**Background**
Portrait and product photographers light with LED studio lamps that flood the whole scene. They need an optical spot snoot: an attachment that turns the flood into a hard-edged spot, or throws the pattern of a thin metal plate (a gobo) on a wall or a sitter. The maker is a small photographic equipment firm with CNC lathes, mills and sheet-metal cutting. Outside suppliers offer castings, forgings, mouldings, pressings, springs, optics, standard parts and finishing.

**Goals**
- Sharp patterns at throws from 0.5 to 5 m, with a full beam angle of 20° to 35°.
- At 2 m, edges blurred by no more than 5 mm, in the middle and at the rim at one focus setting.
- A round pattern area at least 35 mm across.
- The next gobo can be made ready while one is projected. The change takes no tools and at most 8 N, and the opening stops within 0.5 mm of the optical axis.
- The pattern can be turned to any angle on the lamp, and stays there during focusing.
- One hand covers the whole focus range in about 5 seconds. The setting holds with the snoot pointing straight down.

**Constraints**
- Volume: 3,000 a year.
- Lamp mount: three-lug S-type bayonet. Spigot 97 mm across; three lugs at 120°, 9.5 mm wide, 7 mm long along the axis and 5 mm proud. The lamp has the latch.
- Lamp: LED of about 100 W, with an emitter about 30 mm across that stands inside the mount. It runs for hours, indoors.
- Length up to 280 mm at any setting; nothing further than 120 mm from the beam axis.
- Mass up to 1.2 kg without accessories, carried by the lamp mount alone.
- Rough handling without damage: 200 N sideways on the front end; 100 N in any direction on the part that carries the gobos; 5 N·m on the focus control at either end of its range.

## Design

**What the beam asks for**

A 40 mm window gives some margin over the 35 mm pattern. With a 75 mm objective the full beam is 2 × atan(20/75) = 30°. At 0.5 m the lens stands about 88 mm from the gobo and the angle falls to 26°, still inside the band.

The lens moves out from its infinity setting by f²/(throw − f): 1.1 mm for 5 m and 13.2 mm for 0.5 m. I give it 15 mm of stroke. A 100 mm lens gives 23° at long throws, but at 0.5 m it must move out 25 mm and its angle falls to 18°, which is too narrow. A 50 mm lens gives 44°, which is too wide.

**One lens or three**

A single 75 mm lens is the light choice. Its field curves with a radius of about 114 mm, so at the window's rim focus is off by 20²/(2 × 114) = 1.75 mm. At f/2.3 that is 0.76 mm of blur on the gobo, and about 20 mm on a wall at 2 m, where the pattern is enlarged 26 times. Splitting the error between middle and rim still leaves about 10 mm.

So the objective is a triplet of 42 mm glasses: plano-convex, biconcave, biconvex. The blackened flat rims of the middle lens leave a 26 mm stop. I estimate 1.0 mm rms of blur in the middle and 1.6 mm at the rim at 2 m, still to be tested. Behind the gobo, a 75 mm aspheric condenser of 50 mm focal length sends the lamp's light into the objective.

**Changing gobos beside the beam**

A single drop-in holder can't be loaded while it projects. A two-window wheel can, but its pivot must stand outside the 76 mm barrel. With the pivot 43 mm from the axis, the wheel needs a radius of about 70 mm. It reaches 113 mm, which is allowed, but it cuts the barrel through except for one segment on the far side.

A straight tray leaves material on two opposite sides. Its windows are 63 mm apart, so the outer 47 mm pocket stands 1.5 mm clear of the barrel and a gobo goes straight in. It reaches 101 mm from the axis, on either side.

The tray is 61.8 × 4.8 mm in a 62 × 5 mm slot. Four magnets hold each gobo on the pocket floor, 2.8 mm below the tray's front face, so the slot can't scrape it. Two sprung 4 mm balls press the tray against the slot's front wall, which fixes the gobo plane, and drop into dimples with 20° flanks. At about 1.2 N a ball and a friction of 0.2, leaving takes 2 × 1.2 × tan 31° = 1.4 N, plus about 0.7 N of rubbing on the slot's wall and in the balls' bores. Ears on the end caps stop the tray at each window.

**Turning the pattern**

Turning the gobo alone would need a bearing round the tray. Instead the whole front swivels. The gate barrel has a 12.5 mm long flange, trapped between a rib in the rear barrel and a shoulder ring that screws in like a union nut. End play is 0.2 mm, so the flange can tilt only 0.2/81 rad, or 0.14°.

A greased O-ring in the flange is squeezed 20% and brakes the swivel with an estimated 1 N·m. Focusing takes an estimated 0.16 N·m, so the pattern should stay put.

**Focus in a turn and a quarter**

A push-pull tube is simplest, but going from 5 m to 2 m takes only 1.8 mm, which is hard to set by pushing. An ordinary 2 mm pitch thread needs 7.5 turns for the stroke. A six-start thread of the same pitch advances 12 mm a turn: the stroke takes 1.25 turns, and that 1.8 mm is 54° of the grip.

The lens group weighs about 0.25 kg. Pointing down, it turns the thread with 0.25 × 9.81 × 12/2π = 4.7 N·mm, far below the drag of the O-ring in the collar.

**Pieces, materials and processes**

The turned pieces are 6061-T6 aluminium: light, easily threaded, and able to carry heat away from the gate. They are cut from tube, with relief grooves at the shouldered threads. Shoulder ring, gate barrel, lens tube and tray are hard anodised because they slide. The other turned pieces are anodised, except the focus grip, which stays bare.

The bayonet ring is die-cast A380, since its lugs stand out from a thin ring. The casting asks for draft both ways from a parting at the lugs' front faces, and its thread is turned afterwards. The tray is milled from flat bar. Its caps are moulded in PPS-GF40, which takes the heat and forms thin ears in one shot. Gobos are laser-cut from 0.3 mm magnetic stainless 430. Finger pads are die-cut polycarbonate film, and the detent springs are coiled from 0.35 mm stainless wire.

Lenses, silicone O-rings, balls, screws and magnets are bought. O-rings cushion both glass stacks, because glass and aluminium grow differently.

**Assembly**

Condenser, cushion and retainer go into the rear barrel from behind; then the bayonet ring screws on. Balls, springs and set screws go into the gate barrel from its rear, and the friction ring into its groove. The shoulder ring traps the flange.

The objective is stacked into its tube from behind, front lens first. With the drag ring in the collar's groove, the tube screws through from the rear, and grip and bezel follow from the front. The collar then screws into the gate barrel. Last, the tray goes through the slot with one cap fitted, and the second cap makes it captive. The joints' threads are locked with adhesive; the cap screws stay removable.

**Check against the brief**

*Optics.* Throw: 12.1 mm of movement is needed between 5 and 0.5 m, and 15 mm is there; the exact focus positions are to be tested. Beam angle: met, 26° to 30° within the 20° to 35° asked. Pattern area: met, 40 mm against 35. Blur: to be tested.

*Gobo change.* Loading during projection: met, as the outer pocket clears the barrel by 39.5 − 38 = 1.5 mm. No tools: met, the tray slides by hand and magnets hold the gobos. Push: about 2 N, to be tested. It depends on grease: with 2 N a ball I estimate 11 N run dry, which would miss. So the springs press with only 1.0 N in a dimple and 1.2 N outside it, which brings the dry push to 11 × 1.2/2 = 6.6 N. The tray's lighter hold has to be tested: without friction the flanks hold 2 × 1.0 × tan 20° = 0.7 N, and the tray weighs 0.6 N. Centring: to be tested. Slot and ball bores give 0.1 mm of play each way, 0.14 mm together; at full extension the lens tube's tilt adds about 25 × 0.1/11.5 = 0.22 mm, and the collar's fit up to 0.03 mm, so the margin is thin: 0.14 + 0.22 + 0.03 = 0.39 mm, against 0.5. The gobo has a further 0.25 mm each way in its pocket, which shifts the pattern but not the opening. The collar is centred by its sleeve, a plain 66 mm H7/g6 fit in the gate barrel, instead of its thread, whose play could use up the rest.

*Adjustment.* Any pattern angle: met, since the swivel has no end stop. Staying put during focusing, the 5 seconds and holding when pointing down: to be tested.

*Size and supply.* Lamp mount: drawn to the sizes given at the lugs' front faces, but the 2° draft takes 7 × tan 2° = 0.24 mm off each side by the rear face, so the fit in the lamp has to be tested. Length: met, 234 mm closed and 249 mm extended, of 280. Reach: met, 101 mm of 120. Mass: met, about 1,060 g of 1,200. The processes suit 3,000 a year. Hours on a 100 W lamp: to be tested.

*200 N on the front.* At full extension this puts 200 × 108.5 mm = 21.7 N·m on the two pillars beside the slot, about 12 MPa in the weaker direction. The harder place is the collar, where the tube is guided over only 11.5 mm: the load becomes a couple of 15.1 N·m / 11.5 mm = 1.3 kN. To be tested.

*100 N on the tray.* Across its outer end: 100 × 49.5 mm over a section modulus of 61 mm³ gives about 80 MPa at the magnet seats. Along it, I estimate 60 MPa in the caps' arms, against about 185 for the plastic. Sideways, it presses on a pillar's end with 100 × (94 + 17.5)/35 = 320 N; the stress there is still to be worked out. To be tested.

*5 N·m on the focus stops.* The swivel slips first unless the barrel is held. If it is held, the 1.5 mm lip behind the tube is the thinnest stop. To be tested.

**What I accept**

The short guide lets the tube tilt up to 0.5° at full extension; the tray behind and the collar in front leave no more length. At throws over 2 m the guide is about 23 mm long. Light at the window's rim falls to an estimated 46% of the middle. Collar and shoulder ring have no spanner holes, so they need a rubber friction wrench. There is no weather seal, which suits indoor use only.

design.py (build123d, millimetres) builds the pieces and their assembly, and ends with product, the parts list, where each made piece names the folder of its shop programs. Its other words: bodies: what moves as one, the first standing still; joins: how the copies of a body hold; joints: a tree, each at 0 in the pose drawn; holds_by: the pair that keeps a setting, or hand, or load; stops: copies that meet at the end of a range; followers: pushed along until they touch; springs: their two ends; order: each copy with the way it comes from, and how far; show: about six seconds of the product at work; stands: false if it is held, hung or bolted down; mounted: what a wall, door or bench holds; yearly: how many are made in a year; spec: the ratings, loads, sizes and flows of such a product; lead: screwed in along its way; aside: pushed off its place meanwhile.

FILE: design.py
"""Optical spot snoot: lamp bayonet, condenser, swivelling gate with a two-window gobo tray, and a triplet that focuses on a helicoid."""
from collections import namedtuple
from math import cos, radians, sin, sqrt, tan

from build123d import *


Thread = namedtuple("Thread", "d pitch relief")  # metric fine, with the width of its relief groove
BARREL_THREAD = Thread(86, 1, 2)
RETAINER_THREAD = Thread(78, 1, 2)
COLLAR_THREAD = Thread(68, 1, 2)
CELL_THREAD = Thread(48, 0.75, 1.6)
LENS_THREAD = Thread(44, 0.75, 1.6)
DETENT_THREAD = Thread(5, 0.8, 0)
CAP_THREAD = Thread(2, 0.4, 0)
THREAD_L = 8  # of the barrels' joints
EDGE = 0.3
RUN_PLAY, GLASS_PLAY = 0.1, 0.2  # helicoid, drag ring, swivel and detents run in PFPE grease for 200 C

# Bayonet ring: spigot and lugs fit the S-type studio bayonet
SPIGOT_D, LUG_R, LUG_W, LUG_T, LUGS, LUG_FILLET, LUG_EDGE, LUG_DRAFT = 97, 53.5, 9.5, 7, 3, 2, 0.6, 2
BAYONET_L, BAYONET_D, BAYONET_DRAFT = 49, 96.4, 0.8
BEVEL_L, BEVEL_D, BEVEL_EDGE = 4.5, 90.5, 0.8
BAYONET_BORE, CORE_L, CORE_DRAFT = 92, 38, 1.5

# Rear barrel and condenser
BARREL_D, BARREL_L = 89.5, 52
BARREL_BORE, RIB_BORE, RIB_T = 82, 71, 3
CONDENSER_D, CONDENSER_RIM, DOME_D, DOME_H = 75, 3, 70, 23.5  # f 50: images the lamp into the objective
BIG_CORD, CUSHION_GAP = 2, 1.6  # O-rings of the condenser, the swivel and the objective, squeezed 20%
RETAINER_L, RETAINER_BORE, NOTCH_W, NOTCH_DEPTH = 6, 70, 3.2, 2

# Shoulder ring: a union nut in which the gate barrel swivels
SHOULDER_L, SHOULDER_BAND, SHOULDER_CHAMFER, SHOULDER_BORE, MOUTH = 8.5, 5.2, 1.2, 77.5, 0.8
SHOULDER_SPIGOT, SHOULDER_SEAT = 7.5, 4
FLANGE_D, FLANGE_L, SWIVEL_PLAY, END_PLAY = 82, 12.5, 0.15, 0.2  # flange and ring are hard anodised
SWIVEL_GROOVE_W, LEAD_IN, LEAD_IN_L = 2.5, 0.5, 1.5  # the O-ring brakes on the bore, with about 1 Nm

# Gate barrel
GATE_D, GATE_L, SLOT_Z, SLOT_W, SLOT_T, EAR_X = 76, 73.5, 45, 62, 5, 17.5
GATE_BORE, WALL_Z, APERTURE_D, LIP_BORE, LIP_T, FRONT_BORE = 72, 31.5, 46, 53, 1.5, 66
DETENT_Y, BALL_D, DETENT_BORE, BALL_MOUTH, BALL_LIP = 28, 4, 4.2, 3.7, 0.4
SPRING_D, SPRING_WIRE, SPRING_L, SPRING_FREE, SPRING_COILS = 3.8, 0.35, 5.8, 8, 7  # working coils; 1.0 to 1.2 N a ball
SCREW_L, TAP_DEPTH = 5, 6  # the set screws go in flush with the wall

# Collar
COLLAR_RIM, COLLAR_L, TERRACES, TERRACE_W = 1, 4.5, 4, 0.75
SLEEVE_D, SLEEVE_L, GUIDE_Z = FRONT_BORE - 0.04, 21.5, -0.5  # the sleeve centres the collar: 66 H7/g6, after anodising
SMALL_CORD, DRAG_GROOVE_D, DRAG_GROOVE_W, DRAG_Z = 1.5, 52.5, 2, 2

# Focus helicoid: a six-start trapezoidal thread, Tr58 x 12 (P2), that is guided on its crests
HELIX_D, HELIX_PITCH, HELIX_STARTS, HELIX_ANGLE = 58, 2, 6, 30
HELIX_BORE, HELIX_ROOT, HELIX_TIP, HELIX_L, HELIX_RELIEF, HELIX_CHAMFER = 56, 55.7, 0.75, 6.5, 2.5, 0.9

# Lens tube, grip and bezel
TUBE_D, TUBE_L = 50, 76
TUBE_SPIGOT, TUBE_BORE, TUBE_LIP = 6, 45, 1  # the glass goes in from behind, against the lip
GRIP_D, GRIP_L, FLUTES, FLUTE_DEPTH, FLUTE_FLOOR, FLUTE_LEAD = 51, 11, 100, 0.35, 0.2, 160
BEZEL_D, BEZEL_L, BEZEL_CHAMFER, CLEAR_D, BEZEL_MOUTH, BAFFLES = 50.5, 3, 0.8, 38, 47.5, 5
BEZEL_SPIGOT = 4.5

# Objective: a flat-field Cooke triplet, 75 mm f/2.3, with a 30 degree beam; sharp at 5 m after 2 mm of stroke and at 0.5 m after 13
Lens = namedtuple("Lens", "front rear t")  # the radii of its faces, and its thickness on the axis
FRONT_LENS = Lens(34, None, 9.5)  # plano-convex
MIDDLE_LENS = Lens(60, 31, 4)  # biconcave
REAR_LENS = Lens(78, 44, 10)  # biconvex
LENS_D, STOP_D, SPACER_L, SPACER_BORE = 42, 26, 6.5, 34  # the middle lens's blackened flat rims are the stop
NOSE_L, TAKE_UP = 3, 1.5  # the retainer's nose presses the cushion, and can follow a shorter stack

# Gobo tray: one window is in the beam while the other stands clear of the barrel and is loaded
TRAY_PLAY, WINDOW_D, WINDOW_PITCH, RIM_W, CAP_DRAFT = 0.2, 40, 63, 1.5, 0.6
POCKET_W, POCKET_R, POCKET_CHAMFER, FLOOR_T = 47, 5, 2.2, 2
MAGNET_D, MAGNET_T, MAGNET_PITCH, GLUE_GAP = 9, 1, 37, 0.2
RECESS_X, RECESS_L, RECESS_W, RECESS_DEPTH, PAD_T = 31, 28, 6, 0.3, 0.2
DIMPLE_D, RAMP_D, DIMPLE_SLOPE = 3, 4.5, 20  # the balls sit on the flanks; the tray leaves them at 2 to 3 N
LAP_X, LAP_Y, LAP_T = 26, 19.5, 1.5
CAP_PLAY, CAP_INSET = 0.2, 0.2  # the caps lie below both faces of the tray, clear of the slot
CAP_SCREW_Y, CAP_SCREW_L, CAP_HOLE, CAP_SINK = 9, 4, 2.4, 4.5  # ISO 10642 M2
GOBO_T, GOBO_PLAY, PANE_W, PANE_H, PANE_BAR, PANES = 0.3, 0.5, 11, 8, 2, (2, 3)

LUG_TURN, TRAY_TURN = 53, 22.5

# Sizes that follow
TRAY_W, TRAY_T = SLOT_W - TRAY_PLAY, SLOT_T - TRAY_PLAY
WINDOWS = [(0, 0), (WINDOW_PITCH, 0)]
MAGNETS = [(x + i * MAGNET_PITCH / 2, j * MAGNET_PITCH / 2) for x, _ in WINDOWS for i in (-1, 1) for j in (-1, 1)]
DETENTS = [(0, DETENT_Y), (0, -DETENT_Y)]
DIMPLES = [(x, y) for x, _ in WINDOWS for _, y in DETENTS]
TRAY_ENDS = [Pos(*WINDOWS[0]) * Rot(Z=180), Pos(*WINDOWS[1])]
LAP_SLANT = (LAP_X - EAR_X) / (TRAY_W / 2 - LAP_Y)
RAMPS = [(LAP_X - (DETENT_Y - LAP_Y) * LAP_SLANT, y) for _, y in DETENTS]  # where the balls' tracks cross a lap's edge
CAP_SCREWS = [(RECESS_X, CAP_SCREW_Y), (RECESS_X, -CAP_SCREW_Y)]
LAP_DEPTH = CAP_INSET + LAP_T
SWIVEL_GROOVE_D = FLANGE_D - 2 * CUSHION_GAP
HELIX_LEAD, HELIX_END = HELIX_STARTS * HELIX_PITCH, GUIDE_Z - HELIX_RELIEF / 2
RIB_DEPTH = FLANGE_L - SHOULDER_SEAT + END_PLAY
RIB_Z = BARREL_L - RIB_DEPTH - RIB_T
RETAINER_SEAT = RIB_Z - CONDENSER_RIM - CUSHION_GAP
LIP_Z = SLOT_Z + SLOT_T + LIP_T


def sag(radius, d):
    """How far a lens's face falls away from its vertex at that diameter."""
    return radius - sqrt(radius**2 - d**2 / 4)


def dimple_depth(d):
    return d / 2 * tan(radians(DIMPLE_SLOPE))


MIDDLE_RIM = MIDDLE_LENS.t + sag(MIDDLE_LENS.front, STOP_D) + sag(MIDDLE_LENS.rear, STOP_D)

# Stations along the light's axis, from the bayonet's rear face
BARREL_AT = BAYONET_L
SHOULDER_AT = BARREL_AT + BARREL_L
GATE_AT = SHOULDER_AT + SHOULDER_SEAT - FLANGE_L
TRAY_AT = GATE_AT + SLOT_Z + TRAY_PLAY
BALL_AT = TRAY_AT + dimple_depth(DIMPLE_D) - BALL_D / 2 / cos(radians(DIMPLE_SLOPE))
SPRING_AT = BALL_AT - sqrt(BALL_D**2 - (SPRING_D - 2 * SPRING_WIRE) ** 2) / 2 - SPRING_L  # the ball nests in its end
COLLAR_AT = GATE_AT + GATE_L
TUBE_AT = GATE_AT + LIP_Z
GRIP_AT = TUBE_AT + TUBE_L
BEZEL_AT = GRIP_AT + GRIP_L
LENS_SEAT = TUBE_L + TUBE_SPIGOT - TUBE_LIP
FRONT_LENS_AT = TUBE_AT + LENS_SEAT + sag(FRONT_LENS.front, CLEAR_D + 2 * EDGE) - FRONT_LENS.t
MIDDLE_LENS_AT = FRONT_LENS_AT - SPACER_L - MIDDLE_RIM
REAR_LENS_AT = MIDDLE_LENS_AT - SPACER_L + sag(REAR_LENS.front, SPACER_BORE + 2 * EDGE) - REAR_LENS.t
NOSE_AT = REAR_LENS_AT + sag(REAR_LENS.rear + CUSHION_GAP / 2, LENS_D - BIG_CORD) - CUSHION_GAP
LENS_THREAD_FLOOR = round(NOSE_AT - NOSE_L + TAKE_UP - TUBE_AT, 1)
TUBE_HELIX_END = COLLAR_AT + HELIX_END - TUBE_AT - HELIX_PITCH / 2  # the tube's grooves lie between the collar's
STROKE = COLLAR_AT + GUIDE_Z - TUBE_AT - HELIX_L
AXIS_Z = LUG_EDGE - Vector(LUG_R - LUG_EDGE, LUG_EDGE - LUG_W / 2).rotate(Axis.Z, LUG_TURN - 360 / LUGS).Y


def boss(d, z0, z1, mode=Mode.ADD):
    with Locations((0, 0, (z0 + z1) / 2)):
        Cylinder(d / 2, abs(z1 - z0), mode=mode)


def bore(d, z0, z1):
    boss(d, z0, z1, Mode.SUBTRACT)


def rims(builder, *places):
    """The circular edges at these (diameter, z)."""
    circles = builder.edges().filter_by(GeomType.CIRCLE)
    return [e for e in circles for d, z in places if abs(2 * e.radius - d) + abs(e.arc_center.Z - z) < 0.01]


def neck_d(thread):
    return thread.d - 1.5 * thread.pitch


def undercut_d(thread):
    return thread.d + 0.4


def spigot(builder, thread, shoulder, end):
    """An outside thread with its relief at the shoulder and its chamfer at the end."""
    boss(neck_d(thread), shoulder, end)
    boss(thread.d, shoulder + (thread.relief if end > shoulder else -thread.relief), end)
    chamfer(rims(builder, (thread.d, end)), 0.6 * thread.pitch)


def socket(thread, mouth, floor):
    """An inside thread with its relief at the floor."""
    bore(thread.d, mouth, floor)
    bore(undercut_d(thread), floor, floor + (thread.relief if mouth > floor else -thread.relief))


def helicoid(root_d, crest_d, end):
    """Cuts the helicoid's grooves, for two turns up to that z."""
    depth = 1.1 * (crest_d - root_d) / 2
    mouth = HELIX_TIP + 2 * abs(depth) * tan(radians(HELIX_ANGLE / 2))
    with BuildSketch(Plane.XZ, mode=Mode.PRIVATE) as section:
        r = root_d / 2
        Polygon((r, -HELIX_TIP / 2), (r + depth, -mouth / 2), (r + depth, mouth / 2), (r, HELIX_TIP / 2), align=None)
    turn = sweep(section.sketch, Edge.make_helix(HELIX_LEAD, HELIX_LEAD, r), is_frenet=True, mode=Mode.PRIVATE)
    for i in (1, 2):
        with Locations((0, 0, end - i * HELIX_LEAD)), PolarLocations(0, HELIX_STARTS):
            add(turn, mode=Mode.SUBTRACT)


def retainer(builder, thread, bore_d, length):
    """A threaded ring with two notches for a lens spanner in its rear face."""
    boss(thread.d, 0, RETAINER_L)
    chamfer(rims(builder, (thread.d, 0), (thread.d, RETAINER_L)), 0.6 * thread.pitch)
    bore(bore_d, 0, length)
    chamfer(rims(builder, (bore_d, 0), (bore_d, length)), EDGE)
    Box(2 * thread.d, NOTCH_W, 2 * NOTCH_DEPTH, mode=Mode.SUBTRACT)


def cone(rear_d, front_d, length):
    """A conical hole from z = 0."""
    Cone(rear_d / 2, front_d / 2, length, align=(Align.CENTER, Align.CENTER, Align.MIN), mode=Mode.SUBTRACT)


def make_bayonet_ring():
    bevel_z, thread_z = BAYONET_L - BEVEL_L, BAYONET_L - THREAD_L
    with BuildPart() as ring:
        with BuildSketch(Plane.XY.offset(LUG_T)) as lugs:
            Circle(SPIGOT_D / 2)
            with PolarLocations(LUG_R / 2, LUGS):
                Rectangle(LUG_R, LUG_W)
            fillet(lugs.vertices().filter_by(lambda v: Vector(v.X, v.Y).length < LUG_R - 1), LUG_FILLET)
            fillet(lugs.vertices().filter_by(lambda v: Vector(v.X, v.Y).length > LUG_R), LUG_EDGE)
        extrude(amount=-LUG_T, taper=LUG_DRAFT)
        with BuildSketch(Plane.XZ):
            front_r = BAYONET_D / 2 - (bevel_z - LUG_T) * tan(radians(BAYONET_DRAFT))
            Polygon((0, LUG_T), (BAYONET_D / 2, LUG_T), (front_r, bevel_z - BEVEL_EDGE), (front_r - BEVEL_EDGE, bevel_z), (BEVEL_D / 2, BAYONET_L), (0, BAYONET_L), align=None)
        revolve(axis=Axis.Z)
        with BuildSketch(Plane.XZ):
            core_r = BAYONET_BORE / 2 - CORE_L * tan(radians(CORE_DRAFT))
            Polygon((0, 0), (BAYONET_BORE / 2, 0), (core_r, CORE_L), (BARREL_THREAD.d / 2, thread_z), (BARREL_THREAD.d / 2, BAYONET_L), (0, BAYONET_L), align=None)
        revolve(axis=Axis.Z, mode=Mode.SUBTRACT)
    return ring.part


def make_rear_barrel():
    with BuildPart() as barrel:
        boss(BARREL_D, 0, BARREL_L)
        spigot(barrel, BARREL_THREAD, 0, -THREAD_L)
        bore(RIB_BORE, -THREAD_L, BARREL_L)
        bore(BARREL_BORE, -THREAD_L, RETAINER_SEAT - THREAD_L)
        socket(RETAINER_THREAD, RETAINER_SEAT - THREAD_L, RETAINER_SEAT)
        bore(CONDENSER_D + GLASS_PLAY, RETAINER_SEAT, RIB_Z)
        socket(BARREL_THREAD, BARREL_L, RIB_Z + RIB_T)
        chamfer(rims(barrel, (BARREL_D, 0), (BARREL_D, BARREL_L), (BARREL_BORE, -THREAD_L), (RIB_BORE, RIB_Z), (RIB_BORE, RIB_Z + RIB_T)), EDGE)
    return barrel.part


def make_condenser_retainer():
    with BuildPart() as ring:
        retainer(ring, RETAINER_THREAD, RETAINER_BORE, RETAINER_L)
    return ring.part


def make_shoulder_ring():
    with BuildPart() as ring:
        with BuildSketch(Plane.XZ):
            r = BARREL_D / 2
            Polygon((0, 0), (r, 0), (r, SHOULDER_BAND), (r - SHOULDER_CHAMFER, SHOULDER_BAND + SHOULDER_CHAMFER), (SHOULDER_BORE / 2 + MOUTH + EDGE, SHOULDER_L), (0, SHOULDER_L), align=None)
        revolve(axis=Axis.Z)
        spigot(ring, BARREL_THREAD, 0, -SHOULDER_SPIGOT)
        bore(SHOULDER_BORE, 0, SHOULDER_L)
        bore(FLANGE_D, -SHOULDER_SPIGOT, SHOULDER_SEAT)
        chamfer(rims(ring, (SHOULDER_BORE, SHOULDER_L)), MOUTH)
        chamfer(rims(ring, (BARREL_D, 0)), EDGE)
        with Locations((0, 0, -SHOULDER_SPIGOT)):  # leads the swivel's O-ring in
            cone(FLANGE_D + 2 * LEAD_IN, FLANGE_D, LEAD_IN_L)
    return ring.part


def make_gate_barrel():
    with BuildPart() as gate:
        boss(FLANGE_D - SWIVEL_PLAY, 0, FLANGE_L)
        bore(FLANGE_D, (FLANGE_L - SWIVEL_GROOVE_W) / 2, (FLANGE_L + SWIVEL_GROOVE_W) / 2)
        boss(SWIVEL_GROOVE_D, 0, FLANGE_L)
        boss(GATE_D, FLANGE_L, GATE_L)
        bore(GATE_BORE, 0, WALL_Z)
        bore(APERTURE_D, WALL_Z, SLOT_Z)
        bore(LIP_BORE, SLOT_Z, LIP_Z)
        bore(FRONT_BORE, LIP_Z, GATE_L)
        socket(COLLAR_THREAD, GATE_L, GATE_L - THREAD_L - COLLAR_THREAD.relief)
        chamfer(rims(gate, (GATE_D, GATE_L), (FLANGE_D - SWIVEL_PLAY, 0), (FLANGE_D - SWIVEL_PLAY, FLANGE_L), (GATE_BORE, 0), (APERTURE_D, WALL_Z)), EDGE)
        with Locations((0, 0, SLOT_Z + SLOT_T / 2)):
            Box(FLANGE_D, SLOT_W, SLOT_T, mode=Mode.SUBTRACT)
            with PolarLocations(EAR_X + GATE_D / 2, 2):  # notches, where the tray's ears stop
                Box(GATE_D, GATE_D, SLOT_T, mode=Mode.SUBTRACT)
        with Locations(*DETENTS):  # a lip keeps each ball in until the tray is fitted
            bore(BALL_MOUTH, WALL_Z, SLOT_Z)
            bore(DETENT_BORE, WALL_Z, SLOT_Z - BALL_LIP)
            bore(DETENT_THREAD.d, WALL_Z, WALL_Z + TAP_DEPTH)
    return gate.part


def make_collar():
    outer, inner = GATE_D / 2 - EDGE, TUBE_D / 2 + 2 * EDGE
    rise = (COLLAR_L - COLLAR_RIM) / (outer - inner) * TERRACE_W

    def terraces(r, z):
        return [(r - (i + k) * TERRACE_W, z + (i + 1) * rise) for i in range(TERRACES) for k in (0, 1)]

    with BuildPart() as collar:
        with BuildSketch(Plane.XZ):  # a cone with a band of fine rings at each edge
            band = (inner + TERRACES * TERRACE_W, COLLAR_L - TERRACES * rise)
            Polygon((0, 0), (GATE_D / 2, 0), (GATE_D / 2, COLLAR_RIM - EDGE), (outer, COLLAR_RIM), *terraces(outer, COLLAR_RIM), band, *terraces(*band), (0, COLLAR_L), align=None)
        revolve(axis=Axis.Z)
        spigot(collar, COLLAR_THREAD, 0, -THREAD_L)
        boss(SLEEVE_D, -SLEEVE_L, -THREAD_L)
        bore(TUBE_D, GUIDE_Z, COLLAR_L)
        bore(HELIX_BORE, -SLEEVE_L, GUIDE_Z)
        bore(HELIX_D + 2 * EDGE, GUIDE_Z - HELIX_RELIEF, GUIDE_Z)
        bore(DRAG_GROOVE_D, DRAG_Z - DRAG_GROOVE_W / 2, DRAG_Z + DRAG_GROOVE_W / 2)
        chamfer(rims(collar, (SLEEVE_D, -SLEEVE_L), (TUBE_D, GUIDE_Z), (TUBE_D, COLLAR_L)), EDGE)
        chamfer(rims(collar, (HELIX_BORE, -SLEEVE_L)), HELIX_CHAMFER)
        helicoid(HELIX_D, HELIX_BORE, HELIX_END)
    return collar.part


def make_lens_tube():
    crest_d, front = HELIX_D - RUN_PLAY, TUBE_L + TUBE_SPIGOT
    with BuildPart() as tube:
        boss(TUBE_D - RUN_PLAY, 0, TUBE_L)
        boss(crest_d, 0, HELIX_L)  # its two faces are the focus stops
        chamfer(rims(tube, (crest_d, 0), (crest_d, HELIX_L)), HELIX_CHAMFER)
        spigot(tube, CELL_THREAD, TUBE_L, front)
        bore(CLEAR_D, 0, front)
        bore(LENS_D + GLASS_PLAY, 0, LENS_SEAT)
        socket(LENS_THREAD, 0, LENS_THREAD_FLOOR)
        bore(TUBE_BORE, 0, LENS_THREAD_FLOOR - THREAD_L)
        chamfer(rims(tube, (TUBE_D - RUN_PLAY, TUBE_L), (TUBE_BORE, 0), (CLEAR_D, LENS_SEAT)), EDGE)
        helicoid(HELIX_ROOT, crest_d, TUBE_HELIX_END)
    return tube.part


def make_lens_retainer():
    with BuildPart() as ring:
        boss(LENS_D, RETAINER_L, RETAINER_L + NOSE_L)
        retainer(ring, LENS_THREAD, CLEAR_D, RETAINER_L + NOSE_L)
    return ring.part


def make_focus_grip():
    with BuildPart() as grip:
        with BuildSketch() as teeth:
            Circle(GRIP_D / 2)
            with PolarLocations(GRIP_D / 2, FLUTES):
                Trapezoid(FLUTE_FLOOR + 4 * FLUTE_DEPTH, 2 * FLUTE_DEPTH, 45, rotation=90, mode=Mode.SUBTRACT)
        add(Solid.extrude_linear_with_rotation(teeth.face(), (0, 0, 0), (0, 0, GRIP_L), -360 * GRIP_L / FLUTE_LEAD))  # a left-hand knurl of 45 degrees
        bore(CELL_THREAD.d, 0, GRIP_L)  # couples the bezel to the tube
    return grip.part


def make_bezel():
    """A stepped hood; it carries no glass."""
    step_d, step_l = (BEZEL_MOUTH - CLEAR_D) / BAFFLES, (BEZEL_L + BEZEL_SPIGOT) / (BAFFLES + 1)
    with BuildPart() as bezel:
        boss(BEZEL_D, 0, BEZEL_L)
        chamfer(rims(bezel, (BEZEL_D, BEZEL_L)), BEZEL_CHAMFER)
        spigot(bezel, CELL_THREAD, 0, -BEZEL_SPIGOT)
        for i in range(BAFFLES + 1):
            bore(CLEAR_D + i * step_d, i * step_l - BEZEL_SPIGOT, BEZEL_L)
        chamfer(rims(bezel, (CLEAR_D, -BEZEL_SPIGOT), (BEZEL_D, 0)), EDGE)
    return bezel.part


def make_lens_spacer():
    with BuildPart() as spacer:
        boss(LENS_D, 0, SPACER_L)
        bore(SPACER_BORE, 0, SPACER_L)
        chamfer(spacer.edges().filter_by(GeomType.CIRCLE), EDGE)
    return spacer.part


def tray_outline():
    with BuildSketch() as outline:
        SlotCenterPoint((WINDOW_PITCH / 2, 0), WINDOWS[1], GATE_D - 2 * RIM_W)
        Rectangle(4 * WINDOW_PITCH, TRAY_W, mode=Mode.INTERSECT)
    return outline.sketch

def lap_outline(x):
    """The lap beyond x; its edge slants past the pocket's corners, to the ears."""
    y = LAP_Y + x / LAP_SLANT
    side = [(x, LAP_Y), (0, y), (GATE_D, y)]
    with BuildSketch() as outline:
        Polygon(*[(u, -v) for u, v in side], *reversed(side), align=None)
    return outline.sketch

def make_gobo_tray():
    with BuildPart() as tray:
        extrude(tray_outline(), TRAY_T)
        chamfer(tray.edges().group_by(Axis.Z)[-1], EDGE)
        with BuildSketch(Plane.XY.offset(FLOOR_T)), Locations(*WINDOWS):
            RectangleRounded(POCKET_W, POCKET_W, POCKET_R)
        extrude(amount=TRAY_T - FLOOR_T, mode=Mode.SUBTRACT)
        chamfer([e for w in tray.faces().sort_by(Axis.Z)[-1].inner_wires() for e in w.edges()], POCKET_CHAMFER)
        with Locations(*WINDOWS):
            bore(WINDOW_D, 0, FLOOR_T)
        with Locations(*MAGNETS):
            bore(MAGNET_D + GLUE_GAP, FLOOR_T - MAGNET_T - GLUE_GAP, FLOOR_T)
        with Locations(*DIMPLES):
            cone(DIMPLE_D, 0, dimple_depth(DIMPLE_D))
        with BuildSketch(Plane.XY.offset(TRAY_T)), Locations(*TRAY_ENDS), Locations((RECESS_X, 0)):  # for the finger pads
            SlotOverall(RECESS_L, RECESS_W, rotation=90)
        extrude(amount=-RECESS_DEPTH, mode=Mode.SUBTRACT)
        for end in TRAY_ENDS:  # a lap and two tapped holes for each cap, and ramps that lift the balls as the tray goes in
            extrude(end * lap_outline(LAP_X), LAP_DEPTH, mode=Mode.SUBTRACT)
            with Locations(end), Locations(*CAP_SCREWS):
                bore(CAP_THREAD.d, 0, TRAY_T)
            with Locations(end), Locations(*RAMPS):
                cone(RAMP_D, 0, dimple_depth(RAMP_D))
    return tray.part


def make_tray_cap():
    """Lies flush with the barrel when its window is centred; its corners are the ears that stop the tray. With one cap unscrewed, the tray draws out."""
    lap = lap_outline(LAP_X + CAP_PLAY)
    with BuildSketch() as tray_end:
        Circle(GATE_D / 2 - RIM_W + CAP_PLAY / 2)
        Rectangle(GATE_D, TRAY_W + CAP_PLAY, mode=Mode.INTERSECT)
    with BuildPart() as cap:
        with BuildSketch():
            Circle(GATE_D / 2)
            add(tray_end.sketch, mode=Mode.SUBTRACT)
            split(bisect_by=Plane.YZ.offset(EAR_X))
        extrude(amount=TRAY_T - 2 * CAP_INSET, taper=CAP_DRAFT)
        with BuildSketch():  # the web that backs the ears
            Circle(GATE_D / 2 - RIM_W / 2)
            add(lap, mode=Mode.INTERSECT)
            split(bisect_by=Plane.YZ.offset(EAR_X))
        extrude(amount=LAP_T)
        with Locations(*CAP_SCREWS):
            bore(CAP_HOLE, 0, LAP_T)
            cone(CAP_SINK, CAP_HOLE, (CAP_SINK - CAP_HOLE) / 2)
    return cap.part


def make_finger_pad():
    """Self-adhesive film that covers the ends of a cap's screws."""
    with BuildPart() as pad:
        with BuildSketch():
            SlotOverall(RECESS_L - CAP_PLAY, RECESS_W - CAP_PLAY, rotation=90)
        extrude(amount=PAD_T)
    return pad.part


def make_gobo():
    with BuildPart() as gobo:
        with BuildSketch():
            RectangleRounded(POCKET_W - GOBO_PLAY, POCKET_W - GOBO_PLAY, POCKET_R)
            with GridLocations(PANE_W + PANE_BAR, PANE_H + PANE_BAR, *PANES):
                RectangleRounded(PANE_W, PANE_H, EDGE, mode=Mode.SUBTRACT)
        extrude(amount=GOBO_T)
    return gobo.part


def make_detent_spring():
    with BuildPart() as spring:
        boss(SPRING_D, 0, SPRING_L)
        bore(SPRING_D - 2 * SPRING_WIRE, 0, SPRING_L)
    return spring.part


def make_condenser():
    with BuildPart() as lens:
        boss(CONDENSER_D, 0, CONDENSER_RIM)
        chamfer(lens.edges().filter_by(GeomType.CIRCLE), EDGE)
        with BuildSketch(Plane.XZ):
            with BuildLine():
                top = CONDENSER_RIM + DOME_H
                dome = Bezier((DOME_D / 2, CONDENSER_RIM), (DOME_D / 4, top), (0, top))
                Polyline(dome @ 1, (0, CONDENSER_RIM), dome @ 0)
            make_face()
        revolve(axis=Axis.Z)
    return lens.part


def convex_lens(lens):
    with BuildPart() as glass:
        with BuildSketch(Plane.XZ):
            with BuildLine():
                front = RadiusArc((0, lens.t), (LENS_D / 2, lens.t - sag(lens.front, LENS_D)), lens.front)
                rear = RadiusArc((LENS_D / 2, sag(lens.rear, LENS_D)), (0, 0), lens.rear) if lens.rear else Line((LENS_D / 2, 0), (0, 0))
                Line(front @ 1, rear @ 0)
                Line(rear @ 1, front @ 0)
            make_face()
        revolve(axis=Axis.Z)
    return glass.part


def make_front_lens():
    return convex_lens(FRONT_LENS)


def make_rear_lens():
    return convex_lens(REAR_LENS)


def make_middle_lens():
    with BuildPart() as glass:
        with BuildSketch(Plane.XZ):
            with BuildLine():
                vertex = sag(MIDDLE_LENS.rear, STOP_D)
                rear = RadiusArc((0, vertex), (STOP_D / 2, 0), MIDDLE_LENS.rear)
                front = RadiusArc((STOP_D / 2, MIDDLE_RIM), (0, vertex + MIDDLE_LENS.t), MIDDLE_LENS.front)
                Polyline(rear @ 1, (LENS_D / 2, 0), (LENS_D / 2, MIDDLE_RIM), front @ 0)
                Line(front @ 1, rear @ 0)
            make_face()
        revolve(axis=Axis.Z)
    return glass.part


def make_o_ring(inside, cord):
    with BuildPart() as ring:
        Torus((inside + cord) / 2, cord / 2)
    return ring.part


def make_magnet():
    with BuildPart() as magnet:
        boss(MAGNET_D, 0, MAGNET_T)
    return magnet.part


def make_ball():
    with BuildPart() as ball:
        Sphere(BALL_D / 2)
    return ball.part


def make_set_screw():
    with BuildPart() as screw:
        boss(DETENT_THREAD.d, -SCREW_L, 0)
        chamfer(rims(screw, (DETENT_THREAD.d, -SCREW_L)), 0.6)
        with BuildSketch():
            RegularPolygon(1.25, 6, major_radius=False)
        extrude(amount=-2, mode=Mode.SUBTRACT)
    return screw.part


def make_cap_screw():
    with BuildPart() as screw:
        head_l = (CAP_SINK - CAP_THREAD.d) / 2
        Cone(CAP_THREAD.d / 2, CAP_SINK / 2, head_l, align=(Align.CENTER, Align.CENTER, Align.MAX))
        boss(CAP_THREAD.d, -CAP_SCREW_L, -head_l)
        chamfer(rims(screw, (CAP_THREAD.d, -CAP_SCREW_L)), 0.2)
        with BuildSketch():
            RegularPolygon(0.65, 6, major_radius=False)
        extrude(amount=-0.75, mode=Mode.SUBTRACT)
    return screw.part


def at(station, turn=TRAY_TURN, across=(0, 0)):
    """A place on the light's axis: the piece's z points to the front."""
    return Pos(0, -station, AXIS_Z) * Rot(X=90) * Rot(Z=turn) * Pos(*across)


if __name__ == "__main__":
    spacer, cap, cap_screw, pad, magnet = make_lens_spacer(), make_tray_cap(), make_cap_screw(), make_finger_pad(), make_magnet()
    ball, spring, screw = make_ball(), make_detent_spring(), make_set_screw()
    assembly = Compound(children=[
        at(0, LUG_TURN) * make_bayonet_ring(),  # Bayonet ring-1
        at(BARREL_AT) * make_rear_barrel(),  # Rear barrel-1
        at(BARREL_AT + RIB_Z - CONDENSER_RIM) * make_condenser(),  # Condenser-1
        at(BARREL_AT + RETAINER_SEAT + CUSHION_GAP / 2) * make_o_ring(CONDENSER_D - 2 * BIG_CORD, BIG_CORD),  # Condenser cushion-1
        at(BARREL_AT + RETAINER_SEAT - RETAINER_L) * make_condenser_retainer(),  # Condenser retainer-1
        at(SHOULDER_AT) * make_shoulder_ring(),  # Shoulder ring-1
        at(GATE_AT + FLANGE_L / 2) * make_o_ring(FLANGE_D - CUSHION_GAP - BIG_CORD, BIG_CORD),  # Swivel ring-1
        at(GATE_AT) * make_gate_barrel(),  # Gate barrel-1
        *[at(BALL_AT, across=p) * ball for p in DETENTS],  # Detent ball
        *[at(SPRING_AT, across=p) * spring for p in DETENTS],  # Detent spring
        *[at(SPRING_AT - SCREW_L, across=p) * Rot(X=180) * screw for p in DETENTS],  # Set screw
        at(COLLAR_AT) * make_collar(),  # Collar-1
        at(COLLAR_AT + DRAG_Z) * make_o_ring(DRAG_GROOVE_D - 2 * SMALL_CORD, SMALL_CORD),  # Drag ring-1
        at(TUBE_AT) * make_lens_tube(),  # Lens tube-1
        at(FRONT_LENS_AT) * make_front_lens(),  # Front lens-1
        *[at(x - SPACER_L) * spacer for x in (FRONT_LENS_AT, MIDDLE_LENS_AT)],  # Lens spacer
        at(MIDDLE_LENS_AT) * make_middle_lens(),  # Middle lens-1
        at(REAR_LENS_AT) * make_rear_lens(),  # Rear lens-1
        at(NOSE_AT + CUSHION_GAP / 2) * make_o_ring(LENS_D - 2 * BIG_CORD, BIG_CORD),  # Lens cushion-1
        at(NOSE_AT - NOSE_L - RETAINER_L) * make_lens_retainer(),  # Lens retainer-1
        at(GRIP_AT) * make_focus_grip(),  # Focus grip-1
        at(BEZEL_AT) * make_bezel(),  # Bezel-1
        at(TRAY_AT) * make_gobo_tray(),  # Gobo tray-1
        *[at(TRAY_AT + CAP_INSET) * end * cap for end in TRAY_ENDS],  # Tray cap
        *[at(TRAY_AT + CAP_INSET) * end * Pos(*p) * Rot(X=180) * cap_screw for end in TRAY_ENDS for p in CAP_SCREWS],  # Cap screw
        *[at(TRAY_AT + TRAY_T - RECESS_DEPTH) * end * Pos(X=RECESS_X) * pad for end in TRAY_ENDS],  # Finger pad
        *[at(TRAY_AT + FLOOR_T - MAGNET_T, across=p) * magnet for p in MAGNETS],  # Magnet
        at(TRAY_AT + FLOOR_T) * make_gobo(),  # Gobo-1
    ])


def point(station, across=(0, 0)):
    return list(at(station, across=across).position)


def made(name, finish, *threads, material="aluminium 6061-T6"):
    return {name: {"folder": name.lower().replace(" ", "_"), "material": material, "finish": finish, "threads": list(threads)}}


def male(thread, z0, z1):
    return {"male": True, "d": thread.d, "pitch": thread.pitch, "from": [0, 0, z0], "to": [0, 0, z1]}


def female(thread, z0, z1):
    return {**male(thread, z0, z1), "male": False}


FRONT, REAR = [0, -1, 0], [0, 1, 0]
OUTWARD = [cos(radians(TRAY_TURN)), 0, sin(radians(TRAY_TURN))]
BALL_LIFT = round(BALL_AT + BALL_D / 2 - GATE_AT - SLOT_Z, 2)  # from a dimple until it is flush with the slot's wall
BALL_DROP = round(BALL_D / 2 - BALL_LIFT - BALL_LIP - sqrt(BALL_D**2 - BALL_MOUTH**2) / 2, 2)  # to the lip, with the tray out
FOCUS_TURN = 360 * STROKE / HELIX_LEAD
BLACK, HARD_BLACK = "#1d1c1e anodised aluminium", "#1d1c1e hard anodised aluminium"
MAGNET_COPIES = [f"Magnet-{i + 1}" for i in range(len(MAGNETS))]
PAD_COPIES = ["Finger pad-1", "Finger pad-2"]

product = {
    "name": "Optical spot snoot",
    "yearly": 3000,
    "pieces": {
        **made("Bayonet ring", "silver paint", female(BARREL_THREAD, BAYONET_L, BAYONET_L - THREAD_L), material="aluminium A380"),
        **made("Rear barrel", BLACK, male(BARREL_THREAD, -BARREL_THREAD.relief, -THREAD_L), female(BARREL_THREAD, BARREL_L, RIB_Z + RIB_T), female(RETAINER_THREAD, RETAINER_SEAT - THREAD_L, RETAINER_SEAT)),
        **made("Condenser retainer", BLACK, male(RETAINER_THREAD, 0, RETAINER_L)),
        **made("Shoulder ring", HARD_BLACK, male(BARREL_THREAD, -BARREL_THREAD.relief, -SHOULDER_SPIGOT)),
        **made("Gate barrel", HARD_BLACK, female(COLLAR_THREAD, GATE_L, GATE_L - THREAD_L)),
        **made("Detent spring", "stainless steel", material="stainless steel 304"),
        **made("Collar", "#0f5fc4 anodised aluminium", male(COLLAR_THREAD, 0, -THREAD_L)),
        **made("Lens tube", HARD_BLACK, male(CELL_THREAD, TUBE_L, TUBE_L + TUBE_SPIGOT), female(LENS_THREAD, LENS_THREAD_FLOOR - THREAD_L, LENS_THREAD_FLOOR)),
        **made("Lens retainer", BLACK, male(LENS_THREAD, 0, RETAINER_L)),
        **made("Lens spacer", BLACK),
        **made("Focus grip", "aluminium", female(CELL_THREAD, 0, GRIP_L)),
        **made("Bezel", BLACK, male(CELL_THREAD, 0, -BEZEL_SPIGOT)),
        **made("Gobo tray", HARD_BLACK),
        **made("Tray cap", "#1d1c1e plastic", material="PPS-GF40"),
        **made("Finger pad", "#38383b plastic", material="PC"),
        **made("Gobo", "stainless steel", material="stainless steel 430"),
        "Condenser": {"bought": "aspheric condenser lens 75 mm, f 50", "finish": "clear", "material": "glass"},
        "Front lens": {"bought": "coated plano-convex lens 42 mm, f 49, N-LAK9", "finish": "clear", "material": "glass"},
        "Middle lens": {"bought": "coated biconcave lens 42 mm, f -28, N-SF1", "finish": "clear", "material": "glass"},
        "Rear lens": {"bought": "coated biconvex lens 42 mm, f 42, N-LAK9", "finish": "clear", "material": "glass"},
        "Condenser cushion": {"bought": "ORING 71x2", "material": "silicone"},  # all four rings are 50 Shore A
        "Lens cushion": {"bought": "ORING 38x2", "material": "silicone"},
        "Swivel ring": {"bought": "ORING 78x2", "material": "silicone"},  # stretched into its groove
        "Drag ring": {"bought": "ORING 49.5x1.5", "material": "silicone"},
        "Detent ball": {"bought": "BALL 4"},
        "Set screw": {"bought": "ISO4026 M5x5"},
        "Cap screw": {"bought": "ISO10642 M2x4"},
        "Magnet": {"bought": "MAGNET 9x1"},  # nickel-plated neodymium, grade N35SH
    },
    "bodies": {
        "mount": ["Bayonet ring-1"],
        "gate": ["Gate barrel-1", "Collar-1", "Drag ring-1", "Swivel ring-1", "Set screw-1", "Set screw-2", "Detent spring-1", "Detent spring-2"],
        "lens": ["Lens tube-1", "Front lens-1", "Middle lens-1", "Rear lens-1", "Lens spacer-1", "Lens spacer-2", "Lens cushion-1", "Lens retainer-1", "Focus grip-1", "Bezel-1"],
        "tray": ["Gobo tray-1", "Tray cap-1", "Tray cap-2", *[f"Cap screw-{i}" for i in (1, 2, 3, 4)], *PAD_COPIES, "Gobo-1", *MAGNET_COPIES],
        "ball 1": ["Detent ball-1"],
        "ball 2": ["Detent ball-2"],
    },
    "joins": [
        # threads that are wetted with thread-locking adhesive
        ["Bayonet ring-1", "Rear barrel-1", "glue"],
        ["Condenser retainer-1", "Rear barrel-1", "glue"],
        ["Shoulder ring-1", "Rear barrel-1", "glue"],
        ["Collar-1", "Gate barrel-1", "glue"],
        ["Lens retainer-1", "Lens tube-1", "glue"],
        ["Focus grip-1", "Lens tube-1", "glue"],
        ["Bezel-1", "Focus grip-1", "glue"],
        ["Set screw-1", "Gate barrel-1", "glue"],
        ["Set screw-2", "Gate barrel-1", "glue"],
        *[[m, "Gobo tray-1", "glue"] for m in MAGNET_COPIES],  # epoxy for 150 C; they cure flush with the floor, on a flat steel plate
        *[[p, "Gobo tray-1", "glue"] for p in PAD_COPIES],
        *[["Gobo-1", m, "magnet"] for m in MAGNET_COPIES[:4]],
    ],
    "joints": [
        {"name": "swivel", "type": "hinge", "on": "mount", "moves": "gate", "at": point(GATE_AT), "axis": FRONT, "holds_by": ["Swivel ring-1", "Shoulder ring-1"]},
        {"name": "focus", "type": "screw", "on": "gate", "moves": "lens", "at": point(TUBE_AT), "axis": FRONT, "pitch": HELIX_LEAD, "range": [0, FOCUS_TURN], "holds_by": ["Drag ring-1", "Lens tube-1"]},
        {"name": "tray", "type": "slide", "on": "gate", "moves": "tray", "at": point(TRAY_AT), "axis": OUTWARD, "range": [-WINDOW_PITCH, 0], "holds_by": ["Detent ball-1", "Gobo tray-1"]},  # both balls hold it; one is named
        *[{"name": f"detent {i}", "type": "slide", "on": "gate", "moves": f"ball {i}", "at": point(BALL_AT, p), "axis": FRONT, "range": [-BALL_LIFT, BALL_DROP]} for i, p in enumerate(DETENTS, 1)],
    ],
    "stops": [
        {"joint": "focus", "at": 0, "between": ["Lens tube-1", "Gate barrel-1"]},
        {"joint": "focus", "at": FOCUS_TURN, "between": ["Lens tube-1", "Collar-1"]},
        {"joint": "tray", "at": 0, "between": ["Tray cap-1", "Gate barrel-1"]},
        {"joint": "tray", "at": -WINDOW_PITCH, "between": ["Tray cap-2", "Gate barrel-1"]},
    ],
    "followers": [{"joint": f"detent {i}", "between": [f"Detent ball-{i}", "Gobo tray-1"], "toward": 1} for i in (1, 2)],
    "springs": [{"copy": f"Detent spring-{i}", "from": ["gate", point(SPRING_AT, p)], "to": [f"ball {i}", point(SPRING_AT + SPRING_L, p)]} for i, p in enumerate(DETENTS, 1)],
    "order": [
        {"put": ["Rear barrel-1"]},
        {"put": ["Condenser-1"], "from": REAR, "travel": 80},
        {"put": ["Condenser cushion-1"], "from": REAR, "travel": 60},
        {"put": ["Condenser retainer-1"], "from": REAR, "travel": 60},
        {"put": ["Bayonet ring-1"], "from": REAR, "travel": 20},
        {"group": "gate", "steps": [
            {"put": ["Gate barrel-1"]},
            {"put": ["Detent ball-1", "Detent ball-2"], "from": REAR, "travel": 55},
            {"put": ["Detent spring-1", "Detent spring-2"], "from": REAR, "travel": 55},
            {"put": ["Set screw-1", "Set screw-2"], "from": REAR, "travel": 45},
            {"put": ["Swivel ring-1"], "from": REAR, "travel": 10},
        ]},
        {"put": ["@gate"], "from": FRONT, "travel": 30},
        {"put": ["Shoulder ring-1"], "from": FRONT, "travel": 80},
        {"group": "cell", "steps": [
            {"put": ["Lens tube-1"]},
            *[{"put": [copy], "from": REAR, "travel": 95} for copy in ("Front lens-1", "Lens spacer-1", "Middle lens-1", "Lens spacer-2", "Rear lens-1", "Lens cushion-1", "Lens retainer-1")],
        ]},
        {"group": "objective", "steps": [
            {"put": ["Collar-1"]},
            {"put": ["Drag ring-1"], "from": FRONT, "travel": 10},
            {"put": ["@cell"], "from": REAR, "travel": 95, "lead": HELIX_LEAD, "at": point(TUBE_AT)},
            {"put": ["Focus grip-1"], "from": FRONT, "travel": 15},
            {"put": ["Bezel-1"], "from": FRONT, "travel": 15},
        ]},
        {"put": ["@objective"], "from": FRONT, "travel": 30},
        {"group": "tray", "steps": [
            {"put": ["Gobo tray-1"]},
            {"put": ["Tray cap-1"], "from": REAR, "travel": 10},
            {"put": ["Cap screw-1", "Cap screw-2"], "from": REAR, "travel": 10},
            {"put": [*MAGNET_COPIES, *PAD_COPIES], "from": FRONT, "travel": 10},
            {"put": ["Gobo-1"], "from": FRONT, "travel": 10},
        ]},
        {"put": ["@tray"], "from": [-v for v in OUTWARD], "travel": 145, "aside": {f"Detent ball-{i}": [0, BALL_LIFT, 0] for i in (1, 2)}},
        {"put": ["Tray cap-2"], "from": REAR, "travel": 10},
        {"put": ["Cap screw-3", "Cap screw-4"], "from": REAR, "travel": 10},
    ],
    "show": [
        {"move": {"tray": -WINDOW_PITCH}, "seconds": 1},
        {"move": {"tray": 0}, "seconds": 1},
        {"move": {"swivel": 70}, "seconds": 1},
        {"move": {"focus": FOCUS_TURN}, "seconds": 2},
        {"move": {"focus": 0, "swivel": 0}, "seconds": 1.5},
    ],
    "stands": False,
    "mounted": ["Bayonet ring-1"],  # by its lugs, in the lamp, which has the latch
    "spec": {
        "size": [None, BEZEL_AT + BEZEL_L, None],
        "grams": 1060,  # without accessories
        "loads": [  # a hand's full force: on the stops, on the lens's end and on the tray's
            {"joint": "tray", "newtons": 100},
            {"joint": "focus", "newton_metres": 5},
            {"on": "Bezel-1", "newtons": 200, "way": [0, 0, -1], "at": point(BEZEL_AT)},
            {"on": "Gobo tray-1", "newtons": 100, "way": REAR, "at": point(TRAY_AT + TRAY_T, (WINDOW_PITCH + RECESS_X, 0))},
        ],
    },
}
